We rent palletizing robots to packers of bags and cartons, mostly for a season at a time. Each unit is bolted down in several halls a year and run by people we have not trained. We need a new four-axis floor-mounted model, 120 a year.

1. Carry 165 kg, gripper included, at a reach of 3100 mm from the turning axis to the centre of the tool flange.
2. Keep the load level. At 2 m from the turning axis, the flange must travel from 200 to 1700 mm above the floor.
3. Turn at least 270° on the base, and turn the load at least 300° each way.
4. With full load, reach 70°/s on the base and on each arm swing, and 140°/s when turning the load.
5. Return to a taught point within 0.5 mm.
6. Fit our grippers: flange to ISO 9409-1-125-6-M10, with a 10 mm air hose at 6 bar and an eight-pole M12 socket at the wrist.
7. Bolt to concrete with M20 anchors. Base and sockets, plugs off, must fit in 850 x 750 mm. Our trucks limit the arm to 1800 kg.
8. Run from a separate cabinet on 380 V three-phase, 12 kVA.
9. Work in dusty halls at 5 to 40 °C.
10. Carry cables and hoses inside the arms, where pallets and forks cannot tear them.
11. Have mechanical stops for the base and both arm swings, at every end of travel. If the loaded arm runs away while turning on its base, the damage should stay in a cheap part that we can change on site.
12. Keep its position settings through three months unplugged in our store.
13. Cost us no more than EUR 30,000 per arm, without the cabinet.

# The design

## What 165 kg at 3100 mm asks

The payload weighs 1620 N and overturns the base with 1620 × 3.1 = 5.0 kN m before the arm's own weight counts. Turning is worse for the drive. The payload alone has 165 × 3.1² = 1590 kg m² about the base, and I estimate 3100 with the arm.

The wrist also has to stay level. The flange stands 230 mm ahead of the wrist pivot, which gives 1620 × 0.23 = 373 N m. Braking a hanging load at 7 m/s², 0.63 m below the pivot, adds 165 × 7 × 0.63 = 730 N m, and the wrist's own weight about 100. I allow 1200 N m for levelling.

## Keeping the drives off the arm

| Choice | Taken | Rejected, and why |
|---|---|---|
| Forearm drive | At the shoulder, through a crank and push rod | At the elbow: 83 kg of motor and reducer adds 83 × 9.81 × 1.24 = 1010 N m to the lower arm's axis |
| Levelling | Two rod parallelograms joined by a triangle | A fifth drive at the wrist: more cost, and more weight at the far end |
| Balance | Iron counterweights on the crank | A spring or gas balancer on the lower arm: dearer, and one more thing to service between hires |

The third choice has a price: nothing balances the lower arm, so everything it carries must be light.

## Arm lengths and dead centres

The lower arm is 1240 mm and the forearm 1400 mm. The shoulder lies 305 mm ahead of the turning axis and 740 mm up. Opened to 160°, the arms span 2600 mm, so the reach is 305 + 2600 + 230 = 3135 mm.

The lower arm swings from 37° back to 98° forward. Its rear levelling rod is then never closer than 11° to its dead centre. The forearm runs from 9° above level to 135° below, which keeps the upper rod 15° clear. The levelling moment therefore puts 1200 / (0.292 × sin 11°) = 21.5 kN into the rear rod, and 1200 / (0.46 × sin 15°) = 10 kN into the upper one.

## Four drives, three of them with the same motor

| Axis | Needed | Reducer, rated / peak | Motor, continuous, at 85 % |
|---|---|---|---|
| 1, base | 3100 × 1.4 / 0.6 s = 7200 N m to speed up | 3100 / 7800 N m | 35 × 154.3 × 0.85 = 4590 N m |
| 2, lower arm | 5070 N m held with the arm level (estimate); the payload is 1620 × 1.24 = 2010 of it | 5080 / 12,200 N m | 35 × 236.4 × 0.85 = 7030 N m |
| 3, forearm | 2530 N m (estimate); the payload is 1620 × 1.4 = 2270 of it | 5080 / 12,200 N m | 7030 N m |
| 4, flange | 40 kg m² × 2.8 / 0.3 s = 370 N m, for a load 1.2 m square | 780 / 1960 N m | 9.5 × 101 × 0.85 = 815 N m |

These are the motors' low-speed torques. Axes 1 to 3 have the same type of 7.5 kW motor, and axes 2 and 3 the same type of reducer, which helps both price and spares. Reducer 1 is hollow, so a tube of 96 mm bore takes the cables through the turning axis. Its main bearings also carry the whole arm; their tilting rating must be confirmed with the supplier.

## Light in front, heavy behind

The forearm is aluminium A356, hardened to T6, at an estimated 37 kg. In iron with the same walls it would be some 60 kg heavier and add 60 × 9.81 × 1.24 = 730 N m to axis 2, which has no such reserve. The lower arm stays in ductile iron, with walls that taper from 30 to 10 mm as the bending moment falls.

The push rod pulls hardest with the arms fully open: 12,200 / (0.435 × sin 20°) = 82 kN at the drive's peak. The forearm's tail therefore thickens to 22 mm at the sides and 26 mm in the floor, and its slot ends in R24 corners.

## What 120 a year pays for

| Pieces | Material | Process, and what it asks of the shape |
|---|---|---|
| Base, turret, lower arm, crank, rods, triangle, wrist housing, motor adapters | Ductile iron | Sand casting: draft, 3 mm of stock on milled faces, bearing seats bored in line. Turret and wrist housing are poured on lost-foam patterns, which need no draft |
| Counterweights | Cast iron | Sand casting, with a pocket to thin the block |
| Forearm | Aluminium A356 | Sand casting, with a core held in the windows of its underside |
| Shafts, pivot pins, crank hub | 42CrMo4 | Turned, with ground journals |
| Caps, washers, tool flange | C45 | Turned |
| Pinion, centre gear | 16MnCr5 | Hobbed and case-hardened |
| Connector plate, hatch, air bracket | S235, DC01 | Laser-cut; the bracket is also folded |
| Cable guards | S235 | Laser-cut, folded, with the end plates welded in |
| Window liners | PA12 | Nylon powder |

Patterns suit this volume. Permanent dies for pieces this large would not pay back, and welded boxes would need jigs, stress relief and the same machining.

## Pivots that stay tight in dust

Each passive pivot has two preloaded tapered roller bearings and one or two lip seals, from 80 mm bore at the elbow to 40 mm at the levelling rods. A ground spacer sets the preload. In the aluminium forearm the cups are pressed in by 0.09 mm at most, but by only 0.02 to 0.03 in the loosest pairs that R7 allows. A 20 °C rise takes nearly all of that, so a tighter fit must be worked out before release.

## When a customer runs it into the stops

At full load and 80°/s the turning arm brings ½ × 3100 × 1.4² = 3 kJ. A soft 35 mm pin of S355 at the turret's rear meets a lug on the base and takes this by bending. The castings should stay whole and the pin is renewed; its bent end may have to be sawn off before it comes out upward. Polyurethane buffers stop the arms.

## Cables, air and stored position

Sockets, air inlet and earth stud sit on one plate behind the base. The wrist's cables and the 10 mm hose run through the turning axis and inside both arms, with slack at each joint, and slide through nylon liners at the elbow. They end on the wrist housing, so turning the flange does not twist them.

The shoulder motors' own cables leave through the turret's flanks and stand up to 180 mm out from them, where a fork could tear them. A guard of 4 mm steel under each motor therefore shields them from below, behind and outside, and partly in front. Two gaps stay open there: a slot of 50 mm under the motor, with the plugs behind it, and one of 262 − 172 = 90 mm between the turret's flank and the guard's front plate, with the cables behind it. Something narrow could still reach in, so before release that plate must be widened to the flank, stepped to clear the cheek and the adapter, and raised to just below the motor. Two M8 screws hold each guard.

Two lithium cells keep the encoders' positions. They sit on their own hatch, so they can be changed without removing the plate.

## Building and servicing it

1. Screw reducer 1 under the turret, lower both onto the base, then fit motor 1.
2. Put the crank into the lower arm and lower both between the turret's cheeks.
3. Push in the shoulder reducers from each side, then add adapters and motors.
4. Hang the forearm; add push rod, triangle and rear rod.
5. Add the wrist, built on a bench, then the upper rod and the counterweights.
6. Draw in the cables, close the plate, fill with grease, screw on the cable guards and set zero with gauge pins.

Shoulder motors and adapters come off outward, once their cable guards are off, with the lower arm upright and both arms supported; leaning fully forward, the rear rod would cover the near adapter's rim.

## Check against the brief

| Need | Verdict |
|---|---|
| 165 kg at 3100 mm | Reach met, 3135 mm. Payload to be tested: axis 2 has under 1 % to spare at its rating, and that on an estimate, so the arm's pieces must first be weighed and, if they come out heavier, lightened |
| Level load, 200 to 1700 mm at 2 m | Met: 0 to 1940 mm |
| Turning | Met: 300° on the base, of 270 asked, and 360° each way at the flange, of 300 |
| Speeds | To be tested with full load. The gearing allows 80 and 160°/s, but at 80°/s and full rated torque motors 2 and 3 run 11 % over their power, so only for short strokes |
| 0.5 mm repeatability | To be tested |
| Flange, air, M12 socket | Met: six M10 threads on a 125 mm circle with an 80 mm pilot, a 10 mm hose with 10 bar couplings for the 6 bar, and eight poles |
| M20 anchors, base size | Size met: 757 x 660 mm, within 850 x 750. There are eight M20 anchors, but their pull when the loaded arm stops hard, and the concrete that this needs, have still to be calculated |
| 1800 kg | Met: 1600 kg |
| 380 V, 12 kVA | Voltage met. Power to be tested: the motors' ratings add up to 24 kW, so the cycle must not load them all at once |
| Dust, 5 to 40 °C | To be tested; the sockets are IP65 |
| Cables inside the arms | Missed in places: they lie open in the elbow's fork and over the last 210 mm of the forearm, where they cross to the wrist. At the shoulder motors they run outside the turret, in guards that are still partly open in front. Before release, the elbow and the wrist need covers, which the model still lacks and which must bend with the joints; each kilogram at the elbow or beyond adds 9.81 × 1.24 = 12 N m to axis 2, which has 10 to spare, so its load must then be worked out again and the covers' weight saved elsewhere on the arm |
| Stops | Met at every end that can be reached above the floor. With the lower arm more than 70° forward, only the controller limits the forearm's lowest position, but the flange, 250 mm below the wrist pivot, meets the floor first: at 70° and 135° it would lie at 740 + 1240 × cos 70° − 1400 × sin 135° − 250 = −76 mm, and further forward lower still. Stopping a runaway is to be tested |
| Three months unplugged | Met by calculation: two fresh cells of 2.4 Ah at 1 mA last 4800 h, or 200 days |
| EUR 30,000 | Not costed; suppliers' prices must settle it before release. Served by the shared motors and reducers, plain counterweights and sand castings |

Other weak spots:

- The crank's slot opens the lower arm's box. I estimate 108 MPa alternating at its R40 corners, against about 136 allowed, so the first arm gets strain gauges there and on the forearm's tail.
- The turret's nose and the lower arm's near drum are heavy sections that may hold shrinkage. The first castings must be checked there.

design.py (build123d, millimetres) builds the pieces and their assembly, and ends with product, the parts list, where each made piece names the folder of its shop programs. Its other words: bodies: what moves as one, the first standing still; joins: how the copies of a body hold; joints: a tree, each at 0 in the pose drawn; loops: pins that close a linkage; couples: gears, screws, belts and cables; cables: drawn only; order: each copy with the way it comes from, and how far; show: about six seconds of the product at work; stands: false if it is held, hung or bolted down; mounted: what a wall, door or bench holds; carries: the load of its use; yearly: how many are made in a year; spec: the ratings, loads, sizes and flows of such a product; drives: what moves each axis; tools: tool points with their payload. Part 1 of 5:

FILE: design.py
"""Four-axis parallel-link palletizing robot: 165 kg at 3100 mm.

The arm points to -X and all its pivots lie along Y. The levelling rods are on the near side, -Y.
Each link is drawn about its own first pivot, with Y as in the robot.
"""

import math
from functools import cache
from typing import NamedTuple

from build123d import *


def sin(degrees):
    return math.sin(math.radians(degrees))


def cos(degrees):
    return math.cos(math.radians(degrees))


def polar(radius, degrees, centre=(0, 0)):
    return centre[0] + radius * cos(degrees), centre[1] + radius * sin(degrees)


def circle_of(radius, count, start=0.0, centre=(0, 0)):
    return [polar(radius, start + 360 * k / count, centre) for k in range(count)]


# ---------------------------------------------------------------- Linkage
SHOULDER = (-305, 740)  # X and Z of axes 2 and 3
LOWER_ARM = 1240
FOREARM = 1400
CRANK = 435  # also the forearm's tail
REAR_OFFSET = polar(292, 42)  # of the rear rod from the lower arm
FRONT_OFFSET = polar(460, 180 - 24)  # of the upper rod from the forearm
TOOL_X, TOOL_Z = -230, -250  # the flange's face from the wrist pivot
LEAN = 17.7
DROOP = 13

ELBOW = polar(LOWER_ARM, 90 - LEAN, SHOULDER)
WRIST = polar(FOREARM, 180 + DROOP, ELBOW)
CRANK_EYE = polar(CRANK, DROOP, SHOULDER)
TAIL_EYE = polar(CRANK, DROOP, ELBOW)
ANCHOR = (SHOULDER[0] + REAR_OFFSET[0], SHOULDER[1] + REAR_OFFSET[1])
REAR_CORNER = (ELBOW[0] + REAR_OFFSET[0], ELBOW[1] + REAR_OFFSET[1])
FRONT_CORNER = (ELBOW[0] + FRONT_OFFSET[0], ELBOW[1] + FRONT_OFFSET[1])
WRIST_TOP = (WRIST[0] + FRONT_OFFSET[0], WRIST[1] + FRONT_OFFSET[1])

# Axis 2 travels +90/-45 about a zero that leans 8 degrees forward, which keeps the rear rod 11 degrees off its dead centre
AXIS_2_ZERO = 8
BACK, FORWARD = 45 - AXIS_2_ZERO, 90 + AXIS_2_ZERO  # from upright
BACK_STOP, FORWARD_STOP = BACK + 1, FORWARD + 1
# Axis 3 lifts the forearm so far above level; its buffer is met 1 degree later, 3.7 before the upper rod would touch the wrist's hub
RISE = 9
RISE_STOP = RISE + 1

# ---------------------------------------------------------------- Shop standards
DRAFT = 1.5
STOCK = 3  # on cast faces that are machined
LEAD_IN = 1.0
EDGE_BREAK = 0.4  # of cut edges that a hand meets
SLIP = 0.03  # off a shaft that is pushed in by hand
PRESS = 0.04  # the interference of a bearing ring that is pressed in: N7 and k5
PRESS_IN_ALUMINIUM = 0.09  # R7; the seat outgrows its cup by 0.00125 a degree, so the loosest pair still grips at 65 C
SPACER_COLLAR, SPACER_LAND = 6, 14  # their lengths, at most
TOOLING_HOLE = 7  # takes the screws that hold a casting on the machine's table
PITCH = {3: 0.5, 4: 0.7, 5: 0.8, 6: 1, 8: 1.25, 10: 1.5, 12: 1.75, 16: 2, 20: 2.5, 24: 3}
CLEARANCE = {3: 3.4, 4: 4.5, 5: 5.5, 6: 6.6, 8: 9, 10: 11, 12: 13.5, 16: 17.5, 20: 22}
HEAD = {3: 5.5, 4: 7, 5: 8.5, 6: 10, 8: 13, 10: 16, 12: 18, 16: 24, 20: 30}  # ISO 4762
UP, DOWN, NEAR, FAR, FRONT, REAR = (0, 0, 1), (0, 0, -1), (0, -1, 0), (0, 1, 0), (-1, 0, 0), (1, 0, 0)


class Ring(NamedTuple):
    bore: float
    d: float
    width: float


class Taper(NamedTuple):
    """A tapered roller bearing, with the room that its cage needs past the cone's small face."""

    bore: float
    d: float
    width: float
    shoulder: float  # da: the largest that may bear on that face
    land: float  # Da: the smallest bore behind the cup
    cage: float  # Ca: so long, the room between those two is kept free


class Motor(NamedTuple):
    face: float  # square
    flange: float
    spigot: float
    screw: int
    screw_r: float
    body: float  # across flats
    length: float  # to the brake's end
    encoder_d: float
    encoder: float
    shaft_d: float
    shaft: float
    key: tuple  # DIN 6885: width, height, length
    bearing: Ring
    seal: Ring  # in the spigot; it keeps the reducer's grease out of motor and brake


class Reducer(NamedTuple):
    """Heights are from the carrier's output face, toward the motor."""

    carrier_d: float
    length: float
    pilot_d: float
    flange_d: float
    case: tuple  # its start, the flange's two faces, its end
    screw: int
    screw_r: float
    screws: int
    bearing: Ring
    input_d: float
    ratio: float
    grease_way: tuple  # through the carrier: its distance from the axis, its bearing and its diameter


class Buffer(NamedTuple):
    size: tuple
    screw: int
    places: list
    seat: float = 12  # under the screws' heads


# ---------------------------------------------------------------- Bought units
BIG_MOTOR = Motor(180, 20, 114.3, 12, 100, 168, 185, 100, 66, 35, 65, (10, 8, 45), Ring(40, 80, 18), Ring(40, 52, 5))
SMALL_MOTOR = Motor(130, 12, 110, 8, 72.5, 122, 150, 60, 28, 22, 50, (6, 6, 32), Ring(25, 52, 15), Ring(25, 35, 5))  # its flat encoder clears the forearm's back at the low end of axis 3
BASE_REDUCER = Reducer(330, 81, 370, 424, (17, 17, 51, 79), 12, 200, 18, Ring(318, 354, 16), 170, 35.61, (148, 90, 10))
SHOULDER_REDUCER = Reducer(220, 137, 270, 325, (12, 99, 125, 135), 12, 148, 16, Ring(210, 254, 22), 52, 236.36, (66, -60, 8))
WRIST_REDUCER = Reducer(130, 79, 160, 190, (6, 24, 59, 75), 8, 87.5, 16, Ring(122, 148, 14), 34, 101, (32, 90, 8))
SPIGOT = 4  # of a motor
COVER = 5  # over the carrier of reducer 1; it centres the input
ROD_BEARING, ROD_SEAL = Taper(40, 62, 15, 45, 56, 3), Ring(50, 62, 7)  # 32908
EYE_BEARING, EYE_SEAL = Taper(50, 72, 15, 55, 65, 3), Ring(58, 72, 8)  # 32910
HUB_BEARING, HUB_SEAL = Taper(50, 80, 20, 56, 72, 4), Ring(58, 80, 8)  # 32010: 88 kN static, against 58 kN at the drives' peak with the lower arm right back
ELBOW_BEARING, ELBOW_SEAL = Taper(80, 125, 29, 90, 113, 6), Ring(100, 125, 12)  # 32016
WRIST_BEARING, WRIST_SEAL = Taper(70, 110, 25, 78, 99, 5), Ring(85, 110, 12)  # 32014
CRANK_BEARING = Ring(200, 250, 24)  # 61840 C3
TUBE_SEAL = Ring(110, 130, 12)
BASE_BUFFER = Buffer((22, 19, 20), 6, [(0, 0)], 7)
ARM_BUFFER = Buffer((80, 54, 58), 8, [(-18, 0), (18, 0)], 8)
CRANK_BUFFER = Buffer((80, 110, 42), 10, [(0, -35), (0, 35)])
RISE_BUFFER = Buffer((60, 96, 30), 10, [(0, -30), (0, 30)])
TAIL_BUFFER = Buffer((80, 110, 14), 6, [(-26, 0), (26, 0)], 7)
DOWEL, FLANGE_DOWEL = (12, 40), (8, 20)  # one clocks each carrier, and is trapped between the floors of its two holes
DOWEL_PRESS = 0.03  # s6 in H7, so that it cannot turn
DIAMOND_WAIST = 0.75  # of the diameter: their heads are relieved, since a pilot already centres each carrier
DIAMOND_LAND, DIAMOND_PLAY = 2, 0.06  # a head of 12 takes up 0.16 each way in its distance from the pilot, one of 8 takes up 0.11
ZERO_PIN = 8  # the gauge pins by which the axes are set to zero
NIPPLE = 6  # DIN 71412
TAPER_PLUG, TAPER_PLUG_PITCH, TAPER_PLUG_LENGTH = 10, 1, 8  # DIN 906
GROMMET_D, GROMMET, GROMMET_LIP = 56, 16, 3  # its hole lets a motor's plug through
WINDOW = (92, 52)  # in the arms' walls; the harness slides in two of them, in liners
LINER_PLAY, LINER_WALL, LINER_LENGTH = 1.5, 3, 26
LINER_FLANGE, LINER_LIP, LINER_SCREWS = (132, 62), 4, [(-58, 0), (58, 0)]
LINER_SLEEVE_D, LINER_COLLAR_D, LINER_COLLAR = 9, 14, 1.5  # steel sleeves take the screws' load off the nylon
GASKET, GASKET_FITTED = 2, 1.6

# ---------------------------------------------------------------- Base
PLATE_X, PLATE_Y, PLATE_TOP, PLATE_CORNER = 340, 330, 42, 125
FOOT_START, FOOT_HEIGHT = 132, 8
DOWEL_AT, ANCHOR_STEP = (274, 261), 29  # an M20 anchor lies each side of each dowel
BASE_TOP, BASE_TOP_R, CONE_R, CONE_TOP = 260, 240, 303, 215
BASE_WALL, BASE_DECK, BASE_MOUTH = (70, 50), 187, 362  # the wall at its foot and under the deck
BASE_RIB, BASE_RIB_R, BASE_RIB_ANGLES = 40, 176, range(60, 330, 30)
BOX_X, BOX_Y, BOX_TOP, BOX_CORNERS = 375, 130, 186, (34, 14)  # the corners' radii, below and above
BOX_BOTTOM, BOX_RIM, PARTITION_X = FOOT_HEIGHT, 22, 262
BASE_GROMMET_AT, BASE_GROMMET_D = (52, 114), 80  # in the partition between box and cone
# The stop of axis 1 is a lug of the ductile iron casting, with a buffer on each end for slow hits; the turret's pin meets it 9 degrees past the range.
# Unbraked, at full load, reach and speed, the robot brings 3 kJ. The mild steel pin takes all of it: it bends by 50 degrees, at 50 to 90 kN, and is renewed
STOP_LUG_R, STOP_LUG_ANGLE, STOP_LUG_HEIGHT, STOP_LUG_ROOT = (215, 238), 12, 26, 6  # the angle to each side of the front; the fillet at each end
ZERO_PAD = (189, 205)  # bearing and height of the pad for the zero gauge of axis 1, whose second pin enters the turret's foot
DRAIN_PAD = (247, 170, 231)  # on the far side: its radius and height at the foot, and the height of the plug by which axis 1 is filled and drained
BASE_CARRIER_Z, BASE_CARRIER_R, BASE_CARRIER_SCREWS = 246, 135, 18
BASE_DOWEL_ANGLE = 180 / BASE_CARRIER_SCREWS
BASE_DOWEL_AT = polar(BASE_CARRIER_R, BASE_DOWEL_ANGLE)
BASE_EARTH_ANGLE = 50  # the casting's earth screw stands between two of those screws, on their bare milled land
TUBE_BORE, TUBE_COLLAR, TUBE_TOP = 96, Ring(96, 120, 12), 420
BOX_MIDDLE = (BOX_BOTTOM + BOX_TOP) / 2
BOX_MOUTH = (2 * (BOX_Y - BOX_RIM), BOX_TOP - BOX_BOTTOM - 2 * BOX_RIM)
PANEL_SCREWS = [*[(y, z) for y in (-72, 0, 72) for z in (BOX_BOTTOM + 10, BOX_TOP - 10)], *[(s * (BOX_Y - 10), BOX_MIDDLE) for s in (-1, 1)]]

# ---------------------------------------------------------------- Turret
TURRET_FOOT = BASE_CARRIER_Z + BASE_REDUCER.case[2]
FOOT_R, SKIRT, DECK, RIM = 232, 342, 364, 402
PLATFORM_X = 16
TURRET_ROWS = [(SKIRT, 241), (RIM, 241), (462, 216), (522, 194), (582, 183), (642, 180)]  # height, radius of the platform's cone
TURRET_WALLS = [(24, 62), (24, 62), (42, 54), (48, 44), (48, 44), (48, 44)]  # of platform and nose at those heights
FLANK, FLANK_INSIDE = 172, 128
FRONT_FOOT, FRONT_SLOPE, FRONT_TOP = -276, 0.68, 522
CHEEK_R, CHEEK_IN, CHEEK_OUT = 190, 125, 218
LUG_R, LUG_IN, LUG_OUT = 60, 168, 212
LIFTING_EYE, LIFTING_EYE_Y = (-338, 956), (140, 180)
TURRET_TOP = 988  # of lug and lifting eye: the turret stands on both while its foot is milled
GEAR_ROOM_R, GEAR_ROOM_TOP, DOME_R, DOME = 140, 388, 160, 408
MODULE, PINION_TEETH, WHEEL_TEETH, GEAR_Z, GEAR_WIDTH = 2.5, 24, 104, 352, 30
MOTOR_1 = (0, MODULE * (PINION_TEETH + WHEEL_TEETH) / 2)  # behind the far cheek
MOTOR_1_Z = GEAR_Z + BIG_MOTOR.shaft + 1
STOP_PIN_X, STOP_PIN_D, STOP_PIN_FOOT = 231, 35, BASE_TOP + 4
STOP_BLOCK, STOP_BLOCK_HEIGHT, STOP_BLOCK_SCREWS = (-28, -28, 28, 72), 30, [(-6, 35), (-8, 58)]  # from the pin
STOP_BLOCK_Z = DECK + 16
STOP_BOSS, STOP_BOSS_FOOT = (198, -44, 264, 80), 326  # under it the foot ring is flat, and the pin is free to bend
# Grease is pumped in at the base, and rises through reducer and gears. The two plugs on the deck let out the air over the reducer, and are then shut;
# the one in the tower of motor 1 vents the pinion's room. It is full when grease shows in the dome's roof, 6 above the teeth
VENT_PLUGS = [polar(178, angle) for angle in (-17, -40)]
LEVEL_PLUG, TOWER_PLUG_Z = polar(100, 20), 400
RISE_BUFFER_AT, RISE_BUFFER_TILT = (216, 0, -119), 3  # as the crank sees it from its stop
BULKHEAD_X, BULKHEAD_TOP, CABLE_ARCH = (-172, -120), 490, (64, 92)  # it ties the flanks and carries that buffer's post
SHOULDER_ZERO_R = 171  # one pin through the far cheek, the lower arm at its zero and the level crank sets axes 2 and 3
OVAL_HOLE = (-212, 438)
CABLE_HOLES = [(-100, 575), (-153, 550)]  # behind the near and the far shoulder motor
TURRET_CLIP = (-190, -24, 456)  # the top of its post
# A guard under each shoulder motor keeps forks and pallets off its cables. It comes off before the motor does, and for greasing
GUARD, GUARD_X, GUARD_Y = 4, (-340, -58), 388  # its sheet, its two ends and its outer face
GUARD_FOOT, GUARD_FLOOR, GUARD_TOPS = 488, 514, (612, 680)  # the tops in front and behind: the outer edge rises with the motor's underside
GUARD_END = 262  # from here outward, an end plate clears the adapter and motor 1
GUARD_SCREWS = [(-310, 498), (-165, 498)]

# ---------------------------------------------------------------- Shoulder
CARRIER_Y = 81  # output faces of reducers 2 and 3
CARRIER_R = 82
CARRIER_SCREWS, CARRIER_DOWEL_AT = circle_of(CARRIER_R, 12, 15), (CARRIER_R, 0)
CARRIER_SEAT = 114  # from the output face to the screws' heads
ADAPTER_Y = CARRIER_Y + SHOULDER_REDUCER.case[2]
ADAPTER_RIM, ADAPTER_STEP, ADAPTER_STEP_D = 22, 27, 244
ADAPTER, ADAPTER_BOSS_D, ADAPTER_FLATS = 43, 222, 184  # the rear rod passes over the step, and clears flat and motor for 6 degrees past the forward stop
MOTOR_CLOCK = 22.5  # the shoulder motors stand askew by one screw
# Grease goes in at an adapter's lower plug, while the upper one lets the air out. With that one shut, it drives the old grease past discs, pins and both bearings,
# through the carrier, and out of a plug in the lower arm or the crank
ADAPTER_PLUGS = circle_of(104, 2, 90)
OUTLET_R, OUTLET_ANGLE, OUTLET_D = SHOULDER_REDUCER.grease_way

# ---------------------------------------------------------------- Lower arm
DRUM_R, DRUM_Y, DRUM_SLOT, DRUM_RIM = 185, 120, 66, 18
CRANK_SLOT_END, CRANK_SLOT_R = 338, 40  # the slot ends round in the rear wall, which each swing of axis 1 twists both ways
ARM_WALLS = (30, 17, 12, 10, 10, 10, 10)  # from the second row on: they taper out of the drum, as the moment does
CASE_ROOM_R, CASE_ROOM_Y = 139, CARRIER_Y + 8  # each reducer reaches into the drum
INNER_BOSS_R, INNER_BOSS_Y = 146, 40  # one on each side of the slot
ARM_CLIP, ARM_WINDOW, ARM_OUTLET_Y = (-146, -24, 270), (7, 0, 1046), -56
# The stops of axis 2 are two buffers on a bracket inside the anchor's web. Forward, a lug of the near leg rises against the lower one; back, the leg's
# rear face comes down on the upper one. Between the two faces the leg is cut back to a track that passes the bracket. Each buffer is unscrewed with the arm turned away from it.
# The loaded arm rests on the forward one with 26 kN. Unbraked at 80 degrees a second it brings 1.1 kJ, which 5.5 degrees of crush take up at 125 kN
TRACK_R, ARM_LUG_ANGLE, FORWARD_LEVER, BACK_LEVER, BACK_FACE = 147, -99, 191, 245, 42
STOP_BUTTRESS = [(-220, 750), (-110, 750), (-48, 904, 8), (-130, 912, 60), (-220, 880)]
BUTTRESS_CORE_AT, BUTTRESS_CORE = (-136, -166, 832), (32, 56)
ARM_LUG = [(140, 2), (231, 2, 3), (228, -28, 8), (166, -66)]  # out from the axis, and ahead of its face
# Height; front face and its half width; the flank's two creases and its half width; rear face and its half width
ARM_ROWS = [
    (20, -180, 108, -166, 140, 118, 165, 100),
    (180, -177, 98, -105, 76, 118, 112, 84),
    (340, -171, 80, -86, 26, 118, 62, 74),
    (500, -162, 74, -86, 18, 118, 52, 73),
    (660, -149, 80, -86, 23, 119, 58, 74),
    (820, -135, 95, -86, 29, 122, 63, 78),
    (980, -124, 106, -84, 35, 126, 70, 86),
    (1140, -115, 111, -78, 50, 129, 85, 96),
    (1240, -102, 111, -72, 66, 130, 96, 100),
]
FORK_GAP, FORK_R, FORK_OUT, FORK_SEAT = 82, 107, 142, 137
SCOOP = [(-156, 660), (-20, 1030), (30, 1088), (130, 1088)]  # the floor between the prongs
PRONG_POCKET, PRONG_POCKET_DEPTH = [(-114, 826, 4), (-33, 1036, 120), (14, 1100, 30), (50, 1104, 10), (54, 1200), (-80, 1200), (-96, 1140, 30)], 20  # on the inside of each prong
PRONG_HUB_R, PRONG_RIM_R = 62, 90  # the pocket runs on round the elbow's hub
PRONG_HAUNCH = 14  # in the pocket's front corner; the rib ahead of it is fed through this as it freezes
CRANK_BUFFER_AT = (64, 406)
TAIL_BUFFER_AT = (66, 828)  # the forearm's tail meets it when the arms open too far
CRANK_BEARING_Y, CRANK_BEARING_FLOAT = INNER_BOSS_Y + 6, 1.5  # each reducer locates its own link, so the outer ring slides in a G7 seat

# ---------------------------------------------------------------- Forearm
# It is aluminium, since axis 2 has no balancer, and is hardened to T6, which yields at 160 MPa. With the arms folded, the drive's peak
# puts 66 kN into the push rod, and 90 MPa into the arched tail; the rated load, 20 MPa
FOREARM_WALLS = (10, 10, 10)  # sides, floor and roof
TAIL_WALLS = [(12, 13, 11), (15, 20, 15), (18, 24, 17), *[(22, 26, 18)] * 3]  # the same, in the last rows
TAIL_SLOT_END, TAIL_SLOT_R = 290, 24
# Place along it, half width, underside, top
FOREARM_ROWS = [
    (-1400, 54, -56, 52),
    (-1250, 57, -44, 85),
    (-1100, 60, -30, 116),
    (-950, 64, -18, 143),
    (-800, 67, -9, 166),
    (-650, 69, -4, 186),
    (-500, 71, 0, 202),
    (-350, 72, 3, 213),
    (-200, 73, 6, 217),
    (-50, 73, 11, 208),
    (80, 71, 26, 186),
    (190, 65, 30, 156),
    (300, 56, -12, 114),
    (360, 54, -34, 87),
    (420, 52, -50, 58),
]
ELBOW_BOSS_R, ELBOW_BOSS_Y = 86, 77
NOSE_R, NOSE_NEAR, NOSE_FAR = 73, -60, 80
FOREARM_WINDOWS = [-1272, -860, -480, -160]  # in its underside
FOREARM_LINER, FOREARM_CLIP = (FOREARM_WINDOWS[-1], 0, 2), (FOREARM_WINDOWS[-2], 15, 180)  # the clip hangs from the roof, over a window
HARNESS_EXIT = (-1190, 62, 30)  # a boss on the far side
ELBOW_FLANGE_D, ELBOW_FLANGE, ELBOW_SCREWS = 172, 15, circle_of(70, 6)

# ---------------------------------------------------------------- Crank, counterweights and push rod
CLEVIS_GAP, CLEVIS_Y, CLEVIS_R = 31, 55, 60
CRANK_HUB_R, CRANK_HUB_Y, CRANK_BORE, CRANK_NECK_Y = 108, 36, 116, 29
CRANK_OUTLINE = [(0, -100), (350, -82, 60), (458, -150, 20), (574, -100, 40), (660, -116, 40), (800, -140, 25), (770, -36, 25), (540, -22, 60), (452, 50, 40), (300, 50, 300), (0, 100)]
WEIGHT_SCREWS = [(516, -76), (625, -68), (748, -88)]  # the middle one is sunk in the crank and holds the near weight alone
TIE_SCREWS, NEAR_SCREW = WEIGHT_SCREWS[::2], WEIGHT_SCREWS[1]
WEIGHT_BUSH = Ring(21, 25, 30)  # hollow dowels round the tie screws, on which each weight hangs until it is screwed on
WEIGHT_BUSH_ROOM = 25.5  # the inner dowel locates a weight; the outer one only keeps it from turning, in a hole so wide
NEAR_WEIGHT_Y, FAR_WEIGHT_Y = -145, 222
WEIGHT_LOWER = [(870, -165, 8), (702, -198, 12), (672, -169, 20), (657, -128, 8), (622, -128, 20), (574, -109, 8)]
WEIGHT_NOSE = [(448, -170, 8), (398, -86, 8)]
FAR_WEIGHT_NOSE = [(468, -156, 8), (440, -60, 8)]  # clears motor 1
WEIGHT_BACK = [(602, 42, 330), (751, 62, 14)]
WEIGHT_CROWN = 34  # the back rises so much toward the crank
WEIGHT_EYE, WEIGHT_EYE_WAY = (612, -84, 67), (0.31, 0.38, -0.87)  # a thread for a lifting eye, in a low pad
WEIGHT_EYE_PAD, WEIGHT_EDGE = (34, 18), 4
FAR_WEIGHT_EYE, FAR_WEIGHT_EYE_WAY = (640, 135, 69), (0.33, -0.2, -0.92)
EYE_R, EYE_Y, PUSH_CAP_D, PUSH_CAP = 52, 28, 102, 7
PUSH_CAP_SCREWS = circle_of(41, 3, 90)
PUSH_ROD_OUTLINE = [(36, 0), (40, 150, 900), (66, 1040, 500), (40, 1240), (-38, 1240), (4, 1030, 500), (-16, 210, 900), (-38, 0)]

# ---------------------------------------------------------------- Levelling rods and triangle
ROD_EYE_R, ROD_EYE, ROD_WIDTH, ROD_GAP = 45, 50, 40, 2
ROD_END, ROD_FLARE = 36, 260  # half depth at the eyes, and the length of the taper
REAR_ROD_WAIST, UPPER_ROD_WAIST = 31, 25  # half depths
ROD_FLANGE, ROD_WEB = 10, 16
REAR_ROD_Y, UPPER_ROD_Y = -255, -158
ROD_CAP_D, CAP, ROD_CAP_SCREWS = 82, 6, circle_of(35.5, 4, 45)
PIN_SOCKET, ROD_PIN_HEAD = 14, 5  # the room for a pin's two ends
REAR_NIPPLE, UPPER_NIPPLE = (-4, -1), (16, -12)  # bearing and Y: one feeds each eye of the rear rod, the other the triangle's front eye
# The upper rod's grease passes under its pin's end, along the screw, and out through pin and spacer between the bearings
GREASE_WAY, PIN_GROOVE, PIN_GROOVE_Z = 3, (38.5, 4), -25.5  # the groove's diameter and width, and its middle from the capped face
TRIANGLE_Y, TRIANGLE_WEB, TRIANGLE_BAR, TRIANGLE_FLANGE = -204, 14, 32, 42
HUB_R, HUB_IN, HUB_OUT = 53, -158, -226
REAR_EYE_R = 50
HUB_CAP_D, HUB_CAP_SCREWS = 100, circle_of(44.5, 4, 45)
TRIANGLE_WINDOW = [(-385, 184, 8), (170, 200, 30), (8, 30, 40)]

# ---------------------------------------------------------------- Wrist
WRIST_PLATE_IN, WRIST_PLATE_OUT, WRIST_RECESS = -76, -108, 10
WRIST_BOSS_R, WRIST_BOSS_IN, WRIST_BOSS_IN_R, WRIST_TOP_R = 70, -64, 54, 50
WRIST_OUTLINE = [(-455, 160), (-308, -96), (-308, -168), (-100, -168, 6), (42, -48), (0, 58), (-140, 56, 190), (-392, 222)]
WRIST_PANEL = [(-398, 112, 10), (-272, -92, 8), (-272, -150, 8), (-108, -150, 8), (-18, -74, 8), (-74, 36, 8), (-146, 36, 210), (-338, 160, 10)]
WRIST_BACK_PANEL = [(-372, 104, 12), (-268, -64, 12), (-122, -64, 12), (-122, 18, 12), (-176, 40, 210), (-330, 140, 12)]  # the same recess on the far side
DRIVE_SEAT_R, DRIVE_SEAT_TOP, MOTOR_4_Z = 114, -98, -122
TOOL_FLANGE_D, TOOL_FLANGE, FLANGE_RECESS = 160, 28, 5
WRIST_CARRIER_Z = TOOL_Z + TOOL_FLANGE - FLANGE_RECESS
DRIVE_SEAT_Z = WRIST_CARRIER_Z + WRIST_REDUCER.case[2]
FLANGE_SCREWS, FLANGE_DOWEL_AT = circle_of(52, 12, 15), (30, 0)
WRIST_HUB_D, WRIST_HUB = 115, 67
WRIST_CAP_D, WRIST_CAP_SCREWS = 138, circle_of(62, 4, 45)
GUIDE_R, GUIDE_ANGLES = 90, (188, 213, 238)
WRIST_CLIP = (-100, 64, DRIVE_SEAT_TOP)
WRIST_ZERO = (TOOL_X, DRIVE_SEAT_R + 2, -135)  # on the far side; the gauge's second pin enters the flange's rim
WRIST_PLUG = (TOOL_X - 22, *WRIST_ZERO[1:])  # grease goes in above reducer 4, and leaves by a plug in the middle of its carrier


# ================================================================ Sketches and features
def side(y):
    """The plane of a side view at y: its X and Y are the robot's X and Z."""
    return Plane.XZ.offset(-y)


def level(z):
    return Plane.XY.offset(z)


def across(x):
    """The plane of an end view at x: its X and Y are the robot's Y and Z."""
    return Plane.YZ.offset(x)


def outline(points):
    """A closed wire through (u, v); a third number rounds that corner."""
    corners, edges = [], []
    for before, here, after in zip([points[-1], *points], points, [*points[1:], points[0]]):
        p = Vector(*here[:2])
        if len(here) < 3 or not here[2]:
            corners.append((p, None, p))
            continue
        a, b = (Vector(*before[:2]) - p).normalized(), (Vector(*after[:2]) - p).normalized()
        half = math.acos(a.dot(b)) / 2
        run, rise = here[2] / math.tan(half), here[2] / math.sin(half) - here[2]
        corners.append((p + a * run, p + (a + b).normalized() * rise, p + b * run))
    for (start, crown, end), following in zip(corners, [*corners[1:], corners[0]]):
        if crown is not None:
            edges.append(Edge.make_three_point_arc(start, crown, end))
        if (following[0] - end).length > 1e-6:
            edges.append(Edge.make_line(end, following[0]))
    return Wire(edges)


def sketch(points, plane=Plane.XY):
    return Face(outline(points)).moved(plane.location)


def oblong(u0, v0, u1, v1, radius=0):
    return [(u0, v0, radius), (u1, v0, radius), (u1, v1, radius), (u0, v1, radius)]


def chamfered(centre, u, v, c, radius=0):
    """A rectangle of half sizes u and v with its corners cut off by c."""
    corners = [(u, v - c), (u - c, v), (c - u, v), (-u, v - c)]
    return [(centre[0] + s * a, centre[1] + s * b, radius) for s in (1, -1) for a, b in corners]


def around(centre, pattern):
    return [(centre[0] + u, centre[1] + v) for u, v in pattern]


def centred(centre, size, radius):
    return oblong(centre[0] - size[0] / 2, centre[1] - size[1] / 2, centre[0] + size[0] / 2, centre[1] + size[1] / 2, radius)


def frame(at, way, turn=0):
    """At a point, with Z along way."""
    return Plane(at, x_dir=FAR if way[0] else REAR, z_dir=way).location * Rot(0, 0, turn)


def link(pivot, angle=0, y=0):
    return Pos(pivot[0], y, pivot[1]) * Rot(0, angle, 0)


def point(place, at=(0, 0, 0)):
    return [round(v, 3) for v in (place * Pos(*at)).position]


def heading(place, way):
    return [round(v, 5) for v in (place * Pos(*Vector(way).normalized())).position - place.position]


def on_side(points, y):
    return [(x, y, z) for x, z in points]


def on_level(points, z):
    return [(x, y, z) for x, y in points]


def prism(points, plane, length, edge=0, draft=0):
    """The outline drawn out along its plane's normal (against it, if length is negative), the far edge rounded."""
    way = plane.z_dir * math.copysign(1, length)
    face = sketch(points, plane)
    with BuildPart() as part:
        extrude(face if face.normal_at().dot(way) > 0 else -face, amount=abs(length), taper=draft)
        if edge:
            fillet(part.faces().sort_by(Axis((0, 0, 0), way))[-1].edges(), edge)
    return part.part


def slab(points, near, far, parting=0, edge=0, draft=DRAFT):
    """A cast plate from y = near to far, which draws both ways from the parting."""
    with BuildPart() as part:
        join(*[prism(points, side(parting), parting - y, edge, draft) for y in (near, far)])
    return part.part


def spun(profile, at=(0, 0, 0), axis=UP):
    """The profile (radius, height) turned about an axis."""
    with BuildPart() as part:
        revolve(sketch(profile, Plane.XZ), Axis.Z)
    return part.part.moved(Plane(at, z_dir=axis).location)


def boss(centre, radius, near, far, parting=0, edge=2):
    """A cast boss along Y, with draft both ways from the parting."""
    lean = math.tan(math.radians(DRAFT))
    flank = [(radius - lean * (parting - near), near, edge), (radius, parting), (radius - lean * (far - parting), far, edge)]
    return spun([(0, near), *flank, (0, far)], (centre[0], 0, centre[1]), FAR)


def peg(d, at, along, length):
    return Solid.make_cylinder(d / 2, length, Plane(at, z_dir=along))


def block(x0, x1, y0, y1, z0, z1):
    return Solid.make_box(x1 - x0, y1 - y0, z1 - z0, Plane((x0, y0, z0)))


def join(*shapes):
    add(list(shapes))


def cut(*shapes):
    add(list(shapes), mode=Mode.SUBTRACT)


class Holes(NamedTuple):
    """Drilled holes of one kind. A tapped one has d as its thread and depth as the thread's length."""

    name: str
    mouths: list
    along: tuple
    d: float
    depth: float
    tapped: bool = False
    through: bool = False
    sink: float = 0
    reamed: bool = False
    fine: float = 0  # the pitch, if it isn't the coarse one

    @property
    def pitch(self):
        return self.fine or PITCH[self.d]

    @property
    def drill(self):
        return round(self.d - self.pitch + 0.01, 1) if self.tapped else self.d

    @property
    def drilled(self):
        """The depth at the drill's full diameter."""
        return self.depth + (3 * self.pitch if self.tapped and not self.through else 0)


class Seat(NamedTuple):
    """A milled round face or bore: its floor's middle, the way out of it, and the hole that is there before.

    kind: a "face" has no wall; a "bore" has STOCK on wall and floor; a "fit" is a bore to H7 with a lead-in;
    a "spot" is cut from the solid.
    """

    name: str
    at: tuple
    up: tuple
    d: float
    depth: float
    hole: float
    kind: str = "fit"


class Pad(NamedTuple):
    """A level milled face: two corners in X and Y, which the cutter overruns by 2, and its height."""

    name: str
    corners: tuple
    z: float
    up: tuple
    depth: float = STOCK + 1


class Rim(NamedTuple):
    """A round edge that the chamfer mill breaks: of a boss (side 1) or of a hole's mouth (side -1). The tool's tip runs beside the edge, by overrun."""

    name: str
    at: tuple
    up: tuple
    d: float
    side: int = 1
    overrun: float = 2 * EDGE_BREAK

    @property
    def tip(self):
        """Its radius and height."""
        return self.d / 2 + self.side * self.overrun, -EDGE_BREAK - self.overrun


def hole_tools(kinds):
    tools = []
    for holes in kinds:
        r, core = holes.d / 2, holes.drill / 2
        mouth = [(holes.sink / 2, -1), (holes.sink / 2, 0), (r, holes.sink / 2 - r)] if holes.sink else [(r, -1)]
        step = [(core, holes.depth), (core, holes.drilled)] if holes.drilled > holes.depth else []
        end = [(0, holes.depth)] if holes.through else [(0, holes.drilled + 0.6 * core)]
        tool = spun([(0, -1), *mouth, (r, holes.depth), *step, *end])
        tools += [tool.moved(Plane(at, z_dir=holes.along).location) for at in holes.mouths]
    return tools


def seat_tools(seats):
    tools = []
    for seat in seats:
        if isinstance(seat, Pad):
            (x0, x1), (y0, y1) = sorted(seat.corners[::2]), sorted(seat.corners[1::2])
            tools.append(prism(oblong(x0 - 2, y0 - 2, x1 + 2, y1 + 2, 10), level(seat.z), seat.up[2] * seat.depth))
            continue
        if isinstance(seat, Rim):
            (r, z), flank = seat.tip, STOCK + 1
            tools.append(spun([(r, z), (r + flank, z + flank), (r - flank, z + flank)], seat.at, seat.up))
            continue
        r, top = seat.d / 2, seat.depth
        mouth = [(r, top - LEAD_IN), (r + LEAD_IN + 0.5, top + 0.5)] if seat.kind == "fit" else [(r, top + 0.5)]
        tools.append(spun([(0, 0), (r, 0), *mouth, (0, top + 0.5)], seat.at, seat.up))
    return tools


def drill(*kinds):
    cut(*hole_tools(kinds))


def machine(*seats):
    cut(*seat_tools(seats))


def boss_face(name, centre, y, up, radius, hole):
    return Seat(name, (centre[0], y, centre[1]), up, 2 * radius + 2, STOCK, hole, "face")


def boss_rim(name, centre, y, up, radius, parting=0):
    """The edge of a boss's face; radius is the boss's at the parting."""
    return Rim(name, (centre[0], y, centre[1]), up, 2 * (radius - math.tan(math.radians(DRAFT)) * abs(y - parting)))


def with_rims(seats):
    """Counterbores, and the edges of their mouths."""
    return [*seats, *[Rim(seat.name, tuple(Vector(seat.at) + Vector(seat.up) * seat.depth), seat.up, seat.d, -1) for seat in seats]]


def side_bore(name, centre, y, up, d, depth, hole, kind="fit"):
    """A bore along Y whose mouth lies at y."""
    return Seat(name, (centre[0], y - up[1] * depth, centre[1]), up, d, depth, hole, kind)


def bearing_housing(name, centre, near, far, radius, bearing, depths, press=PRESS, parting=0):
    """Both faces of a boss and the seats of two tapered roller bearings, which stand on a shoulder between them.

    A land in that shoulder clears the cages and centres the spacer; a long shoulder has one at each end.
    """
    waist, shoulder = housing_waist(bearing), far - near - sum(depths)
    seats = []
    for y, up, depth in ((near, NEAR, depths[0]), (far, FAR, depths[1])):
        seats += [boss_face(f"{name} face", centre, y, up, radius, waist), side_bore(f"{name} bearing seat", centre, y, up, bearing.d - press, depth, waist)]
        seats.append(boss_rim(name, centre, y, up, radius, parting))
        if up == NEAR or shoulder > SPACER_LAND:
            seats.append(side_bore(f"{name} spacer land", centre, y - up[1] * depth, up, bearing.land, min(shoulder + 1, SPACER_LAND), waist, "bore"))
    return seats


def housing_waist(bearing):
    return bearing.land - 2 * STOCK


def pin_socket(name, centre, y, radius):
    """The face and bore that take a rod pin, from the near side."""
    return [boss_face(f"{name} face", centre, y, NEAR, radius, 0), side_bore(f"{name} pin seat", centre, y, NEAR, ROD_BEARING.bore, PIN_SOCKET, 0)]


def countersunk(holes):
    """Breaks the mouths of holes that stay open to the hand."""
    return holes._replace(sink=holes.d + 1)


def pin_thread(centre, y, depth=30, through=False):
    return Holes("rod pin screw", on_side([centre], y + PIN_SOCKET), FAR, 16, depth, tapped=True, through=through)


def cap_threads(pattern, centre, y, along=FAR):
    return Holes("cap screws", on_side(around(centre, pattern), y), along, 4, 10, tapped=True)


def buffer_threads(buffer, place):
    return Holes("buffer screws", [point(place, (*at, 0)) for at in buffer.places], heading(place, DOWN), buffer.screw, min(21, 2.5 * buffer.screw), tapped=True)


def dowel_hole(at, along, dowel=DOWEL):
    return Holes("carrier dowel", [at], along, dowel[0], dowel[1] / 2, reamed=True)


def zero_hole(at, along, depth=14, through=False):
    return Holes("zero gauge", [at], along, ZERO_PIN, depth, through=through, reamed=True)


def radial_zero_hole(radius, z):
    """For the gauge of axis 1."""
    return zero_hole((*polar(radius, ZERO_PAD[0]), z), (*polar(-1, ZERO_PAD[0]), 0))


def grease_port(at, along, length):
    return [Holes("grease plug", [at], along, 10, 14, tapped=True), Holes("grease way", [at], along, 8, length, through=True)]


def taper_thread(mouths, along, depth=TAPER_PLUG_LENGTH + 4, through=False):
    return Holes("taper plugs", mouths, along, TAPER_PLUG, depth, tapped=True, through=through, fine=TAPER_PLUG_PITCH)


def radial(radius, bearing, y, centre=(0, 0)):
    """On a round about Y, with Z pointing out of it."""
    x, z = polar(radius, bearing, centre)
    return frame((x, y, z), (cos(bearing), 0, sin(bearing)))


def grease_outlet(face_y, y, bearing, radius):
    """From a link's face, where the carrier's way ends, along Y to y, and from there out to a taper plug at that radius."""
    mouth = radial(radius, bearing, y)
    mouths, inward = [point(mouth)], heading(mouth, DOWN)
    return [
        Holes("grease way", on_side([polar(OUTLET_R, bearing)], face_y), FAR if y > face_y else NEAR, OUTLET_D, abs(y - face_y) + OUTLET_D / 2 + 1),
        taper_thread(mouths, inward),
        Holes("grease way", mouths, inward, OUTLET_D - 2, radius - OUTLET_R, through=True),
    ]


def liner_threads(place):
    return Holes("liner screws", [point(place, (*at, 0)) for at in LINER_SCREWS], heading(place, DOWN), 6, 22, tapped=True, through=True)


def clip_thread(at, along):
    return Holes("cable clip screw", [at], along, 6, 12, tapped=True)


def tooling(mouths, along, depth):
    return Holes("tooling holes", mouths, along, TOOLING_HOLE, depth, through=True)


def cross_tooling(places, outer, inner=0):
    """Tooling holes along Y, drilled from both sides."""
    return [tooling(on_side(places, s * outer), (0, -s, 0), outer - inner) for s in (-1, 1)]


def core_pin(centre, d, near, far):
    return peg(d, (centre[0], near, centre[1]), FAR, far - near)


# ================================================================ Base
CORNERS = [(sx, sy) for sx in (-1, 1) for sy in (-1, 1)]
BASE_SCREW_SEAT = BASE_DECK + STOCK
BASE_BUFFER_AT = (-sum(STOP_LUG_R) / 2, 0, BASE_TOP + (STOP_LUG_ROOT + STOP_LUG_HEIGHT) / 2)
AT_BASE_BUFFERS = [Rot(0, 0, -s * STOP_LUG_ANGLE) * frame(BASE_BUFFER_AT, (0, s * cos(DRAFT), sin(DRAFT))) for s in (-1, 1)]
AT_DRAIN = frame((0, DRAIN_PAD[0] - (DRAIN_PAD[2] - DRAIN_PAD[1]) * sin(DRAFT), DRAIN_PAD[2]), (0, cos(DRAFT), sin(DRAFT)))
DRAIN_R, _, DRAIN_D = BASE_REDUCER.grease_way
BASE_SEATS = [
    Seat("carrier seat", (0, 0, BASE_CARRIER_Z), UP, BASE_REDUCER.carrier_d, BASE_TOP - BASE_CARRIER_Z, TUBE_BORE + 4),
    Seat("cable tube seat", (0, 0, BASE_CARRIER_Z - TUBE_COLLAR.width), UP, TUBE_COLLAR.d, TUBE_COLLAR.width, TUBE_BORE + 4),
    Seat("screw land", (0, 0, BASE_SCREW_SEAT), DOWN, 2 * BASE_CARRIER_R + 36, STOCK, 2 * BASE_CARRIER_R - 36, "spot"),
    *[Pad("foot", (sx * FOOT_START, sy * FOOT_START, sx * PLATE_X, sy * PLATE_Y), 0, DOWN) for sx, sy in CORNERS],
]
BASE_EARTH = (*polar(BASE_CARRIER_R, BASE_EARTH_ANGLE), BASE_SCREW_SEAT)
BASE_TOOLING = tooling(on_level(circle_of(175, 4, 45), BASE_TOP), DOWN, BASE_TOP - BASE_DECK + 1)
BASE_HOLES = [
    countersunk(Holes("M20 anchors", [(sx * (DOWEL_AT[0] + s), sy * (DOWEL_AT[1] - s), PLATE_TOP) for sx, sy in CORNERS for s in (-ANCHOR_STEP, ANCHOR_STEP)], DOWN, 22, PLATE_TOP, through=True)),
    countersunk(Holes("floor dowels", [(sx * DOWEL_AT[0], sy * DOWEL_AT[1], PLATE_TOP) for sx, sy in CORNERS], DOWN, 16, PLATE_TOP, through=True, reamed=True)),
    Holes("carrier screws", on_level(circle_of(BASE_CARRIER_R, BASE_CARRIER_SCREWS), BASE_CARRIER_Z), DOWN, CLEARANCE[16], BASE_CARRIER_Z - BASE_DECK, through=True),
    dowel_hole((*BASE_DOWEL_AT, BASE_CARRIER_Z), DOWN),
    Holes("grease sump", [(0, DRAIN_R, BASE_CARRIER_Z)], DOWN, DRAIN_D, BASE_CARRIER_Z - DRAIN_PAD[2] + 8),
    *grease_port(point(AT_DRAIN), heading(AT_DRAIN, DOWN), DRAIN_PAD[0] - DRAIN_R - 3),
    radial_zero_hole(BASE_TOP_R + 17, ZERO_PAD[1]),
    *[buffer_threads(BASE_BUFFER, place) for place in AT_BASE_BUFFERS],
    Holes("connector plate screws", [(BOX_X, y, z) for y, z in PANEL_SCREWS], FRONT, 10, 18, tapped=True),
    Holes("earth screw", [BASE_EARTH], UP, 6, 13, tapped=True),
]


def box_outline(flare=0):
    (low, high), foot = BOX_CORNERS, BOX_Y + flare
    return [(-foot, BOX_BOTTOM, low), (foot, BOX_BOTTOM, low), (BOX_Y, BOX_TOP, high), (-BOX_Y, BOX_TOP, high)]


def stop_lug():
    """An arc of the base's rim. Its ends are radial, and run out in fillets."""
    (inner, outer), top, beyond = STOP_LUG_R, BASE_TOP + STOP_LUG_HEIGHT, STOP_LUG_ANGLE + 3
    lean, section = math.tan(math.radians(DRAFT)), [(inner, BASE_TOP - 2), (outer, BASE_TOP - 2), (outer - 1, top, 2), (inner + 1, top, 2)]
    with BuildPart() as lug:
        revolve(sketch(section, Plane.XZ).rotate(Axis.Z, 180 - beyond), Axis.Z, 2 * beyond)
        for s in (-1, 1):
            end = [(s * lean * (BASE_BUFFER_AT[2] - z), z, r) for z, r in ((top + 5, 0), (BASE_TOP - 0.5, STOP_LUG_ROOT))]
            cut(prism([*end, (s * 30, BASE_TOP - 0.5), (s * 30, top + 5)], across(-outer - 5), 40).rotate(Axis.Z, -s * STOP_LUG_ANGLE))
    return lug.part


@cache
def base_skin():
    foot = [(FOOT_START, FOOT_START, 10), (PLATE_X, FOOT_START, 10), (PLATE_X, PLATE_Y, PLATE_CORNER), (FOOT_START, PLATE_Y, 10)]
    box, brink = box_outline(flare=4), across(BOX_X - EDGE_BREAK)
    with BuildPart() as base:
        add(prism(oblong(-PLATE_X, -PLATE_Y, PLATE_X, PLATE_Y, PLATE_CORNER), level(FOOT_HEIGHT), PLATE_TOP - FOOT_HEIGHT, 5, DRAFT))
        join(*[prism([(sx * u, sy * v, *r) for u, v, *r in foot], level(FOOT_HEIGHT), -FOOT_HEIGHT - STOCK, draft=5) for sx, sy in CORNERS])
        add(spun([(0, 20), (PLATE_Y - 8, 20), (PLATE_Y - 8, PLATE_TOP), (CONE_R, PLATE_TOP, 24), (BASE_TOP_R + 2, CONE_TOP, 50), (BASE_TOP_R, BASE_TOP, 2), (0, BASE_TOP)]))
        add(prism(box, brink, -BOX_X / 2))
        add(prism(box, brink, STOCK + EDGE_BREAK, draft=45))  # the milled rim runs out in this cast bevel
        add(prism(oblong(BASE_TOP_R - 12, -15, BASE_TOP_R + 19, 15, 8), level(ZERO_PAD[1] - 35), 50, 2, 4).rotate(Axis.Z, ZERO_PAD[0]))
        add(prism(oblong(-15, BASE_TOP_R - 14, 15, DRAIN_PAD[0], 4), level(DRAIN_PAD[1]), DRAIN_PAD[2] - DRAIN_PAD[1] + 16, 2, DRAFT))
        add(stop_lug())
    return base.part


@cache
def base_room():
    """The hollow of the cone and of the connector box."""
    mouth, wall = BASE_MOUTH / 2, [(CONE_R - BASE_WALL[0], PLATE_TOP, 12), (BASE_TOP_R - BASE_WALL[1], BASE_DECK, 8)]
    with BuildPart() as room:
        add(spun([(0, -40), (mouth, -40), (mouth, PLATE_TOP, 6), *wall, (0, BASE_DECK)]).rotate(Axis.Z, 180))
        rib = prism(oblong(BASE_RIB_R, -BASE_RIB / 2, CONE_R, BASE_RIB / 2, 12), level(PLATE_TOP - 8), BASE_DECK)
        cut(*[rib.rotate(Axis.Z, angle) for angle in BASE_RIB_ANGLES])
        add(prism(centred((0, BASE_GROMMET_AT[1]), (BOX_MOUTH[0], BASE_GROMMET_D + 20), 12), across(PARTITION_X - GROMMET), -90))
        add(prism(centred((0, BOX_MIDDLE), BOX_MOUTH, 12), across(PARTITION_X), BOX_X + STOCK - PARTITION_X))
        add(peg(BASE_GROMMET_D, (PARTITION_X + 1, *BASE_GROMMET_AT), FRONT, GROMMET + 2))
        add(peg(TUBE_BORE + 4, (0, 0, BASE_DECK - 5), UP, 100))
        add(peg(2 * BASE_CARRIER_R - 36, (0, 0, BASE_DECK - 5), UP, STOCK + 7))
        add(peg(BASE_REDUCER.carrier_d - 2 * STOCK, (0, 0, BASE_CARRIER_Z + STOCK), UP, 11))
    return room.part


def make_base():
    with BuildPart() as base:
        add(base_skin())
        cut(base_room())
        machine(*BASE_SEATS)
        split(bisect_by=across(BOX_X), keep=Keep.BOTTOM)  # the box's rim is milled for its gasket
        drill(BASE_TOOLING, *BASE_HOLES)
    return base.part


# ================================================================ Turret
CHEEK_SEAT = CARRIER_Y + SHOULDER_REDUCER.case[1]
ANCHOR_Y = REAR_ROD_Y + ROD_EYE / 2 + ROD_GAP
TURRET_BORE_TOP = BASE_CARRIER_Z + BASE_REDUCER.length + COVER + 3
PINION_ROOM = 84
ARM_STOP_Y = -(DRUM_Y + DRUM_SLOT) / 2

ON_ARM_STOPS = [Rot(0, -ARM_LUG_ANGLE, 0) * Pos(FORWARD_LEVER, ARM_STOP_Y, 0), Pos(BACK_FACE, ARM_STOP_Y, BACK_LEVER) * Rot(0, 90, 0)]
AT_ARM_BUFFERS = [link(SHOULDER, lean) * face * frame((0, 0, ARM_BUFFER.size[2]), DOWN) for lean, face in zip((-FORWARD_STOP, BACK_STOP), ON_ARM_STOPS)]
AT_RISE_BUFFER = link(SHOULDER, RISE_STOP) * Pos(*RISE_BUFFER_AT) * Rot(0, -RISE_BUFFER_TILT, 0)
STOP_PAD = (STOP_PIN_X + STOP_BLOCK[0], STOP_BLOCK[1], STOP_PIN_X + STOP_BLOCK[2], STOP_BLOCK[3])
MOTOR_1_PAD = (MOTOR_1[0] - BIG_MOTOR.face / 2, MOTOR_1[1] - BIG_MOTOR.face / 2, MOTOR_1[0] + BIG_MOTOR.face / 2, MOTOR_1[1] + BIG_MOTOR.face / 2)
TOWER_PLUG = (MOTOR_1[0], MOTOR_1_PAD[3], TOWER_PLUG_Z)
DECK_PLUGS = [*on_level(VENT_PLUGS, DECK - 2), (*LEVEL_PLUG, DOME - 2)]
TURRET_SEATS = [
    Seat("foot", (0, 0, TURRET_FOOT), DOWN, BASE_REDUCER.flange_d + 2, STOCK, BASE_REDUCER.pilot_d - 2 * STOCK, "face"),
    Seat("reducer 1 seat", (0, 0, TURRET_BORE_TOP), DOWN, BASE_REDUCER.pilot_d, TURRET_BORE_TOP - TURRET_FOOT, BASE_REDUCER.pilot_d - 2 * STOCK),
    Pad("motor 1 face", MOTOR_1_PAD, MOTOR_1_Z, UP),
    Seat("motor 1 spigot", (*MOTOR_1, MOTOR_1_Z - 6), UP, BIG_MOTOR.spigot, 6, PINION_ROOM),
    Seat("tube seal seat", (0, 0, DOME - TUBE_SEAL.width), UP, TUBE_SEAL.d, TUBE_SEAL.width, TUBE_SEAL.bore + 6),
    Pad("stop block seat", STOP_PAD, STOP_BLOCK_Z, UP),
    Seat("stop pin seat", (STOP_PIN_X, 0, STOP_BOSS_FOOT - 1), UP, STOP_PIN_D, STOP_BLOCK_Z - STOP_BOSS_FOOT + 1, 0),
    *[Seat("plug face", at, UP, 20, 2, 0, "spot") for at in DECK_PLUGS],
    *[side_bore("adapter recess", SHOULDER, s * CHEEK_OUT, (0, s, 0), SHOULDER_REDUCER.flange_d + 2, CHEEK_OUT - CHEEK_SEAT, SHOULDER_REDUCER.pilot_d - 2 * STOCK, "bore") for s in (-1, 1)],
    *[side_bore("reducer seat", SHOULDER, s * CHEEK_SEAT, (0, s, 0), SHOULDER_REDUCER.pilot_d, CHEEK_SEAT - CHEEK_IN + 1, SHOULDER_REDUCER.pilot_d - 2 * STOCK) for s in (-1, 1)],
    *pin_socket("anchor", ANCHOR, ANCHOR_Y, 42),
]
FRONT_PADS = [(-322, y, 384) for y in (-78, 78)]
SIDE_PADS = [(-78, -230, 372), (100, -233, 376)]
FLANK_BOSSES = [(-49, -201, 490), (0, -235, 433)]
NOSE_PAD_AT, NOSE_PAD = (-26, 486), (70, 44)
FOOT_PAD = (-59, 312)  # bearing and height
CHEEK_PAD_Y = 172
FAR_FOOT = polar(176, -35, SHOULDER)  # with the tower of motor 1, it carries the turret on the machine's table
CHEEK_PADS = [(SHOULDER[0] - CHEEK_R - 3, s * CHEEK_PAD_Y, SHOULDER[1] + z) for s in (-1, 1) for z in (-19, 19)]
TURRET_TOOLING = [
    *map(countersunk, cross_tooling([polar(176, angle, SHOULDER) for angle in (-15, -55, 110, 195)], CHEEK_OUT, CHEEK_IN)),
    tooling([(x, s * y, DECK) for x, y in ((-220, 112), (170, 143)) for s in (-1, 1)], DOWN, DECK - TURRET_FOOT + STOCK),  # they also drain the tub
]
TURRET_HOLES = [
    Holes("reducer 1 screws", on_level(circle_of(BASE_REDUCER.screw_r, BASE_REDUCER.screws, 0), TURRET_FOOT), UP, 12, 27, tapped=True),
    Holes("motor 1 screws", on_level(circle_of(BIG_MOTOR.screw_r, 4, 45, MOTOR_1), MOTOR_1_Z), DOWN, 12, 18, tapped=True),
    *[Holes("adapter screws", on_side(circle_of(SHOULDER_REDUCER.screw_r, SHOULDER_REDUCER.screws, 0, SHOULDER), s * CHEEK_SEAT), (0, -s, 0), 12, 30, tapped=True) for s in (-1, 1)],
    pin_thread(ANCHOR, ANCHOR_Y),
    Holes("stop block screws", [(STOP_PIN_X + x, y, STOP_BLOCK_Z) for x, y in STOP_BLOCK_SCREWS], DOWN, 10, 20, tapped=True),
    Holes("vent and level plugs", DECK_PLUGS, DOWN, 10, DECK - TURRET_BORE_TOP, tapped=True, through=True),
    *grease_port(TOWER_PLUG, NEAR, (BIG_MOTOR.face - PINION_ROOM) / 2 + 2),
    *[buffer_threads(ARM_BUFFER, place) for place in AT_ARM_BUFFERS],
    buffer_threads(RISE_BUFFER, AT_RISE_BUFFER),
    radial_zero_hole(FOOT_R, (TURRET_FOOT + SKIRT) / 2),
    countersunk(zero_hole((SHOULDER[0] + SHOULDER_ZERO_R, CHEEK_OUT, SHOULDER[1]), NEAR, CHEEK_OUT - CHEEK_IN, True)),
    clip_thread(TURRET_CLIP, DOWN),
    *[Holes("guard screws", [(x, s * FLANK, z) for x, z in GUARD_SCREWS], (0, -s, 0), 8, 16, tapped=True) for s in (-1, 1)],
    countersunk(Holes("transport bracket", FRONT_PADS, REAR, 12, 20, tapped=True)),
    countersunk(Holes("hose brackets", SIDE_PADS, FAR, 10, 14, tapped=True)),
    countersunk(Holes("hose clamps", FLANK_BOSSES, FAR, 6, 12, tapped=True)),
    countersunk(Holes("pointer", [(*polar(FOOT_R + 3, FOOT_PAD[0]), FOOT_PAD[1])], (*polar(-1, FOOT_PAD[0]), 0), 8, 12, tapped=True)),
    countersunk(Holes("lashing eyes", CHEEK_PADS, REAR, 8, 14, tapped=True)),
    countersunk(Holes("lifting eye", on_side([LIFTING_EYE], LIFTING_EYE_Y[1]), NEAR, 24, LIFTING_EYE_Y[1] - LIFTING_EYE_Y[0], through=True)),
]


def turret_section(z, radius, flank, front, corner):
    """A square nose that blends into the round platform."""
    blend = 150
    foot = PLATFORM_X - math.sqrt((radius + blend) ** 2 - (flank + blend) ** 2)
    turn = math.degrees(math.atan2(flank + blend, foot - PLATFORM_X))
    at = lambda p, s: Vector(p[0], s * p[1], z)
    tangent, hollow = polar(radius, turn, (PLATFORM_X, 0)), polar(blend, (turn + 450) / 2, (foot, flank + blend))
    nose = [(front + corner, flank), polar(corner, 135, (front + corner, flank - corner)), (front, flank - corner)]
    edges = [Edge.make_three_point_arc(at(tangent, -1), at((PLATFORM_X + radius, 0), 1), at(tangent, 1)), Edge.make_line(at(nose[2], 1), at(nose[2], -1))]
    for s in (-1, 1):
        edges += [Edge.make_three_point_arc(at(tangent, s), at(hollow, s), at((foot, flank), s)), Edge.make_line(at((foot, flank), s), at(nose[0], s))]
        edges.append(Edge.make_three_point_arc(*[at(p, s) for p in nose]))
    return Face(Wire(edges))


def turret_front(z):
    return FRONT_FOOT - FRONT_SLOPE * (z - SKIRT)


def turret_hollow():
    """The inside of the tub."""
    rows = [(DECK, TURRET_ROWS[0][1]), *TURRET_ROWS[1:-1], (TURRET_ROWS[-1][0] + 1, TURRET_ROWS[-1][1])]
    with BuildPart() as hollow:
        loft([turret_section(z, r - wall, FLANK_INSIDE, turret_front(z) + front, 12) for (z, r), (wall, front) in zip(rows, TURRET_WALLS)], ruled=True)
    return hollow.part.fix()


def stop_bracket():
    """It stands on a buttress between the anchor's web and the near cheek, and has a face for each buffer of axis 2."""
    (forward, back), half = AT_ARM_BUFFERS, ARM_BUFFER.size[0] / 2 + 4
    corners = [(forward, -half, -33, 4), (forward, -half, 0, 3), (forward, half, 0, 3), (back, -half, -20, 12), (back, -half, 0, 4), (back, half, 0, 3), (back, half, 46, 12)]
    with BuildPart() as bracket:
        add(prism([(*point(place, (u, 0, v))[::2], r) for place, u, v, r in corners], side(-LUG_IN - 10), DRUM_SLOT - LUG_IN - 10))
        add(prism(STOP_BUTTRESS, side(-LUG_IN - 10), CHEEK_IN - LUG_IN - 10))
        cut(peg(TUBE_SEAL.d + 40, (0, 0, SHOULDER[1]), UP, TURRET_TOP))  # the spindle passes it on its way to the tube seal's seat
    return bracket.part
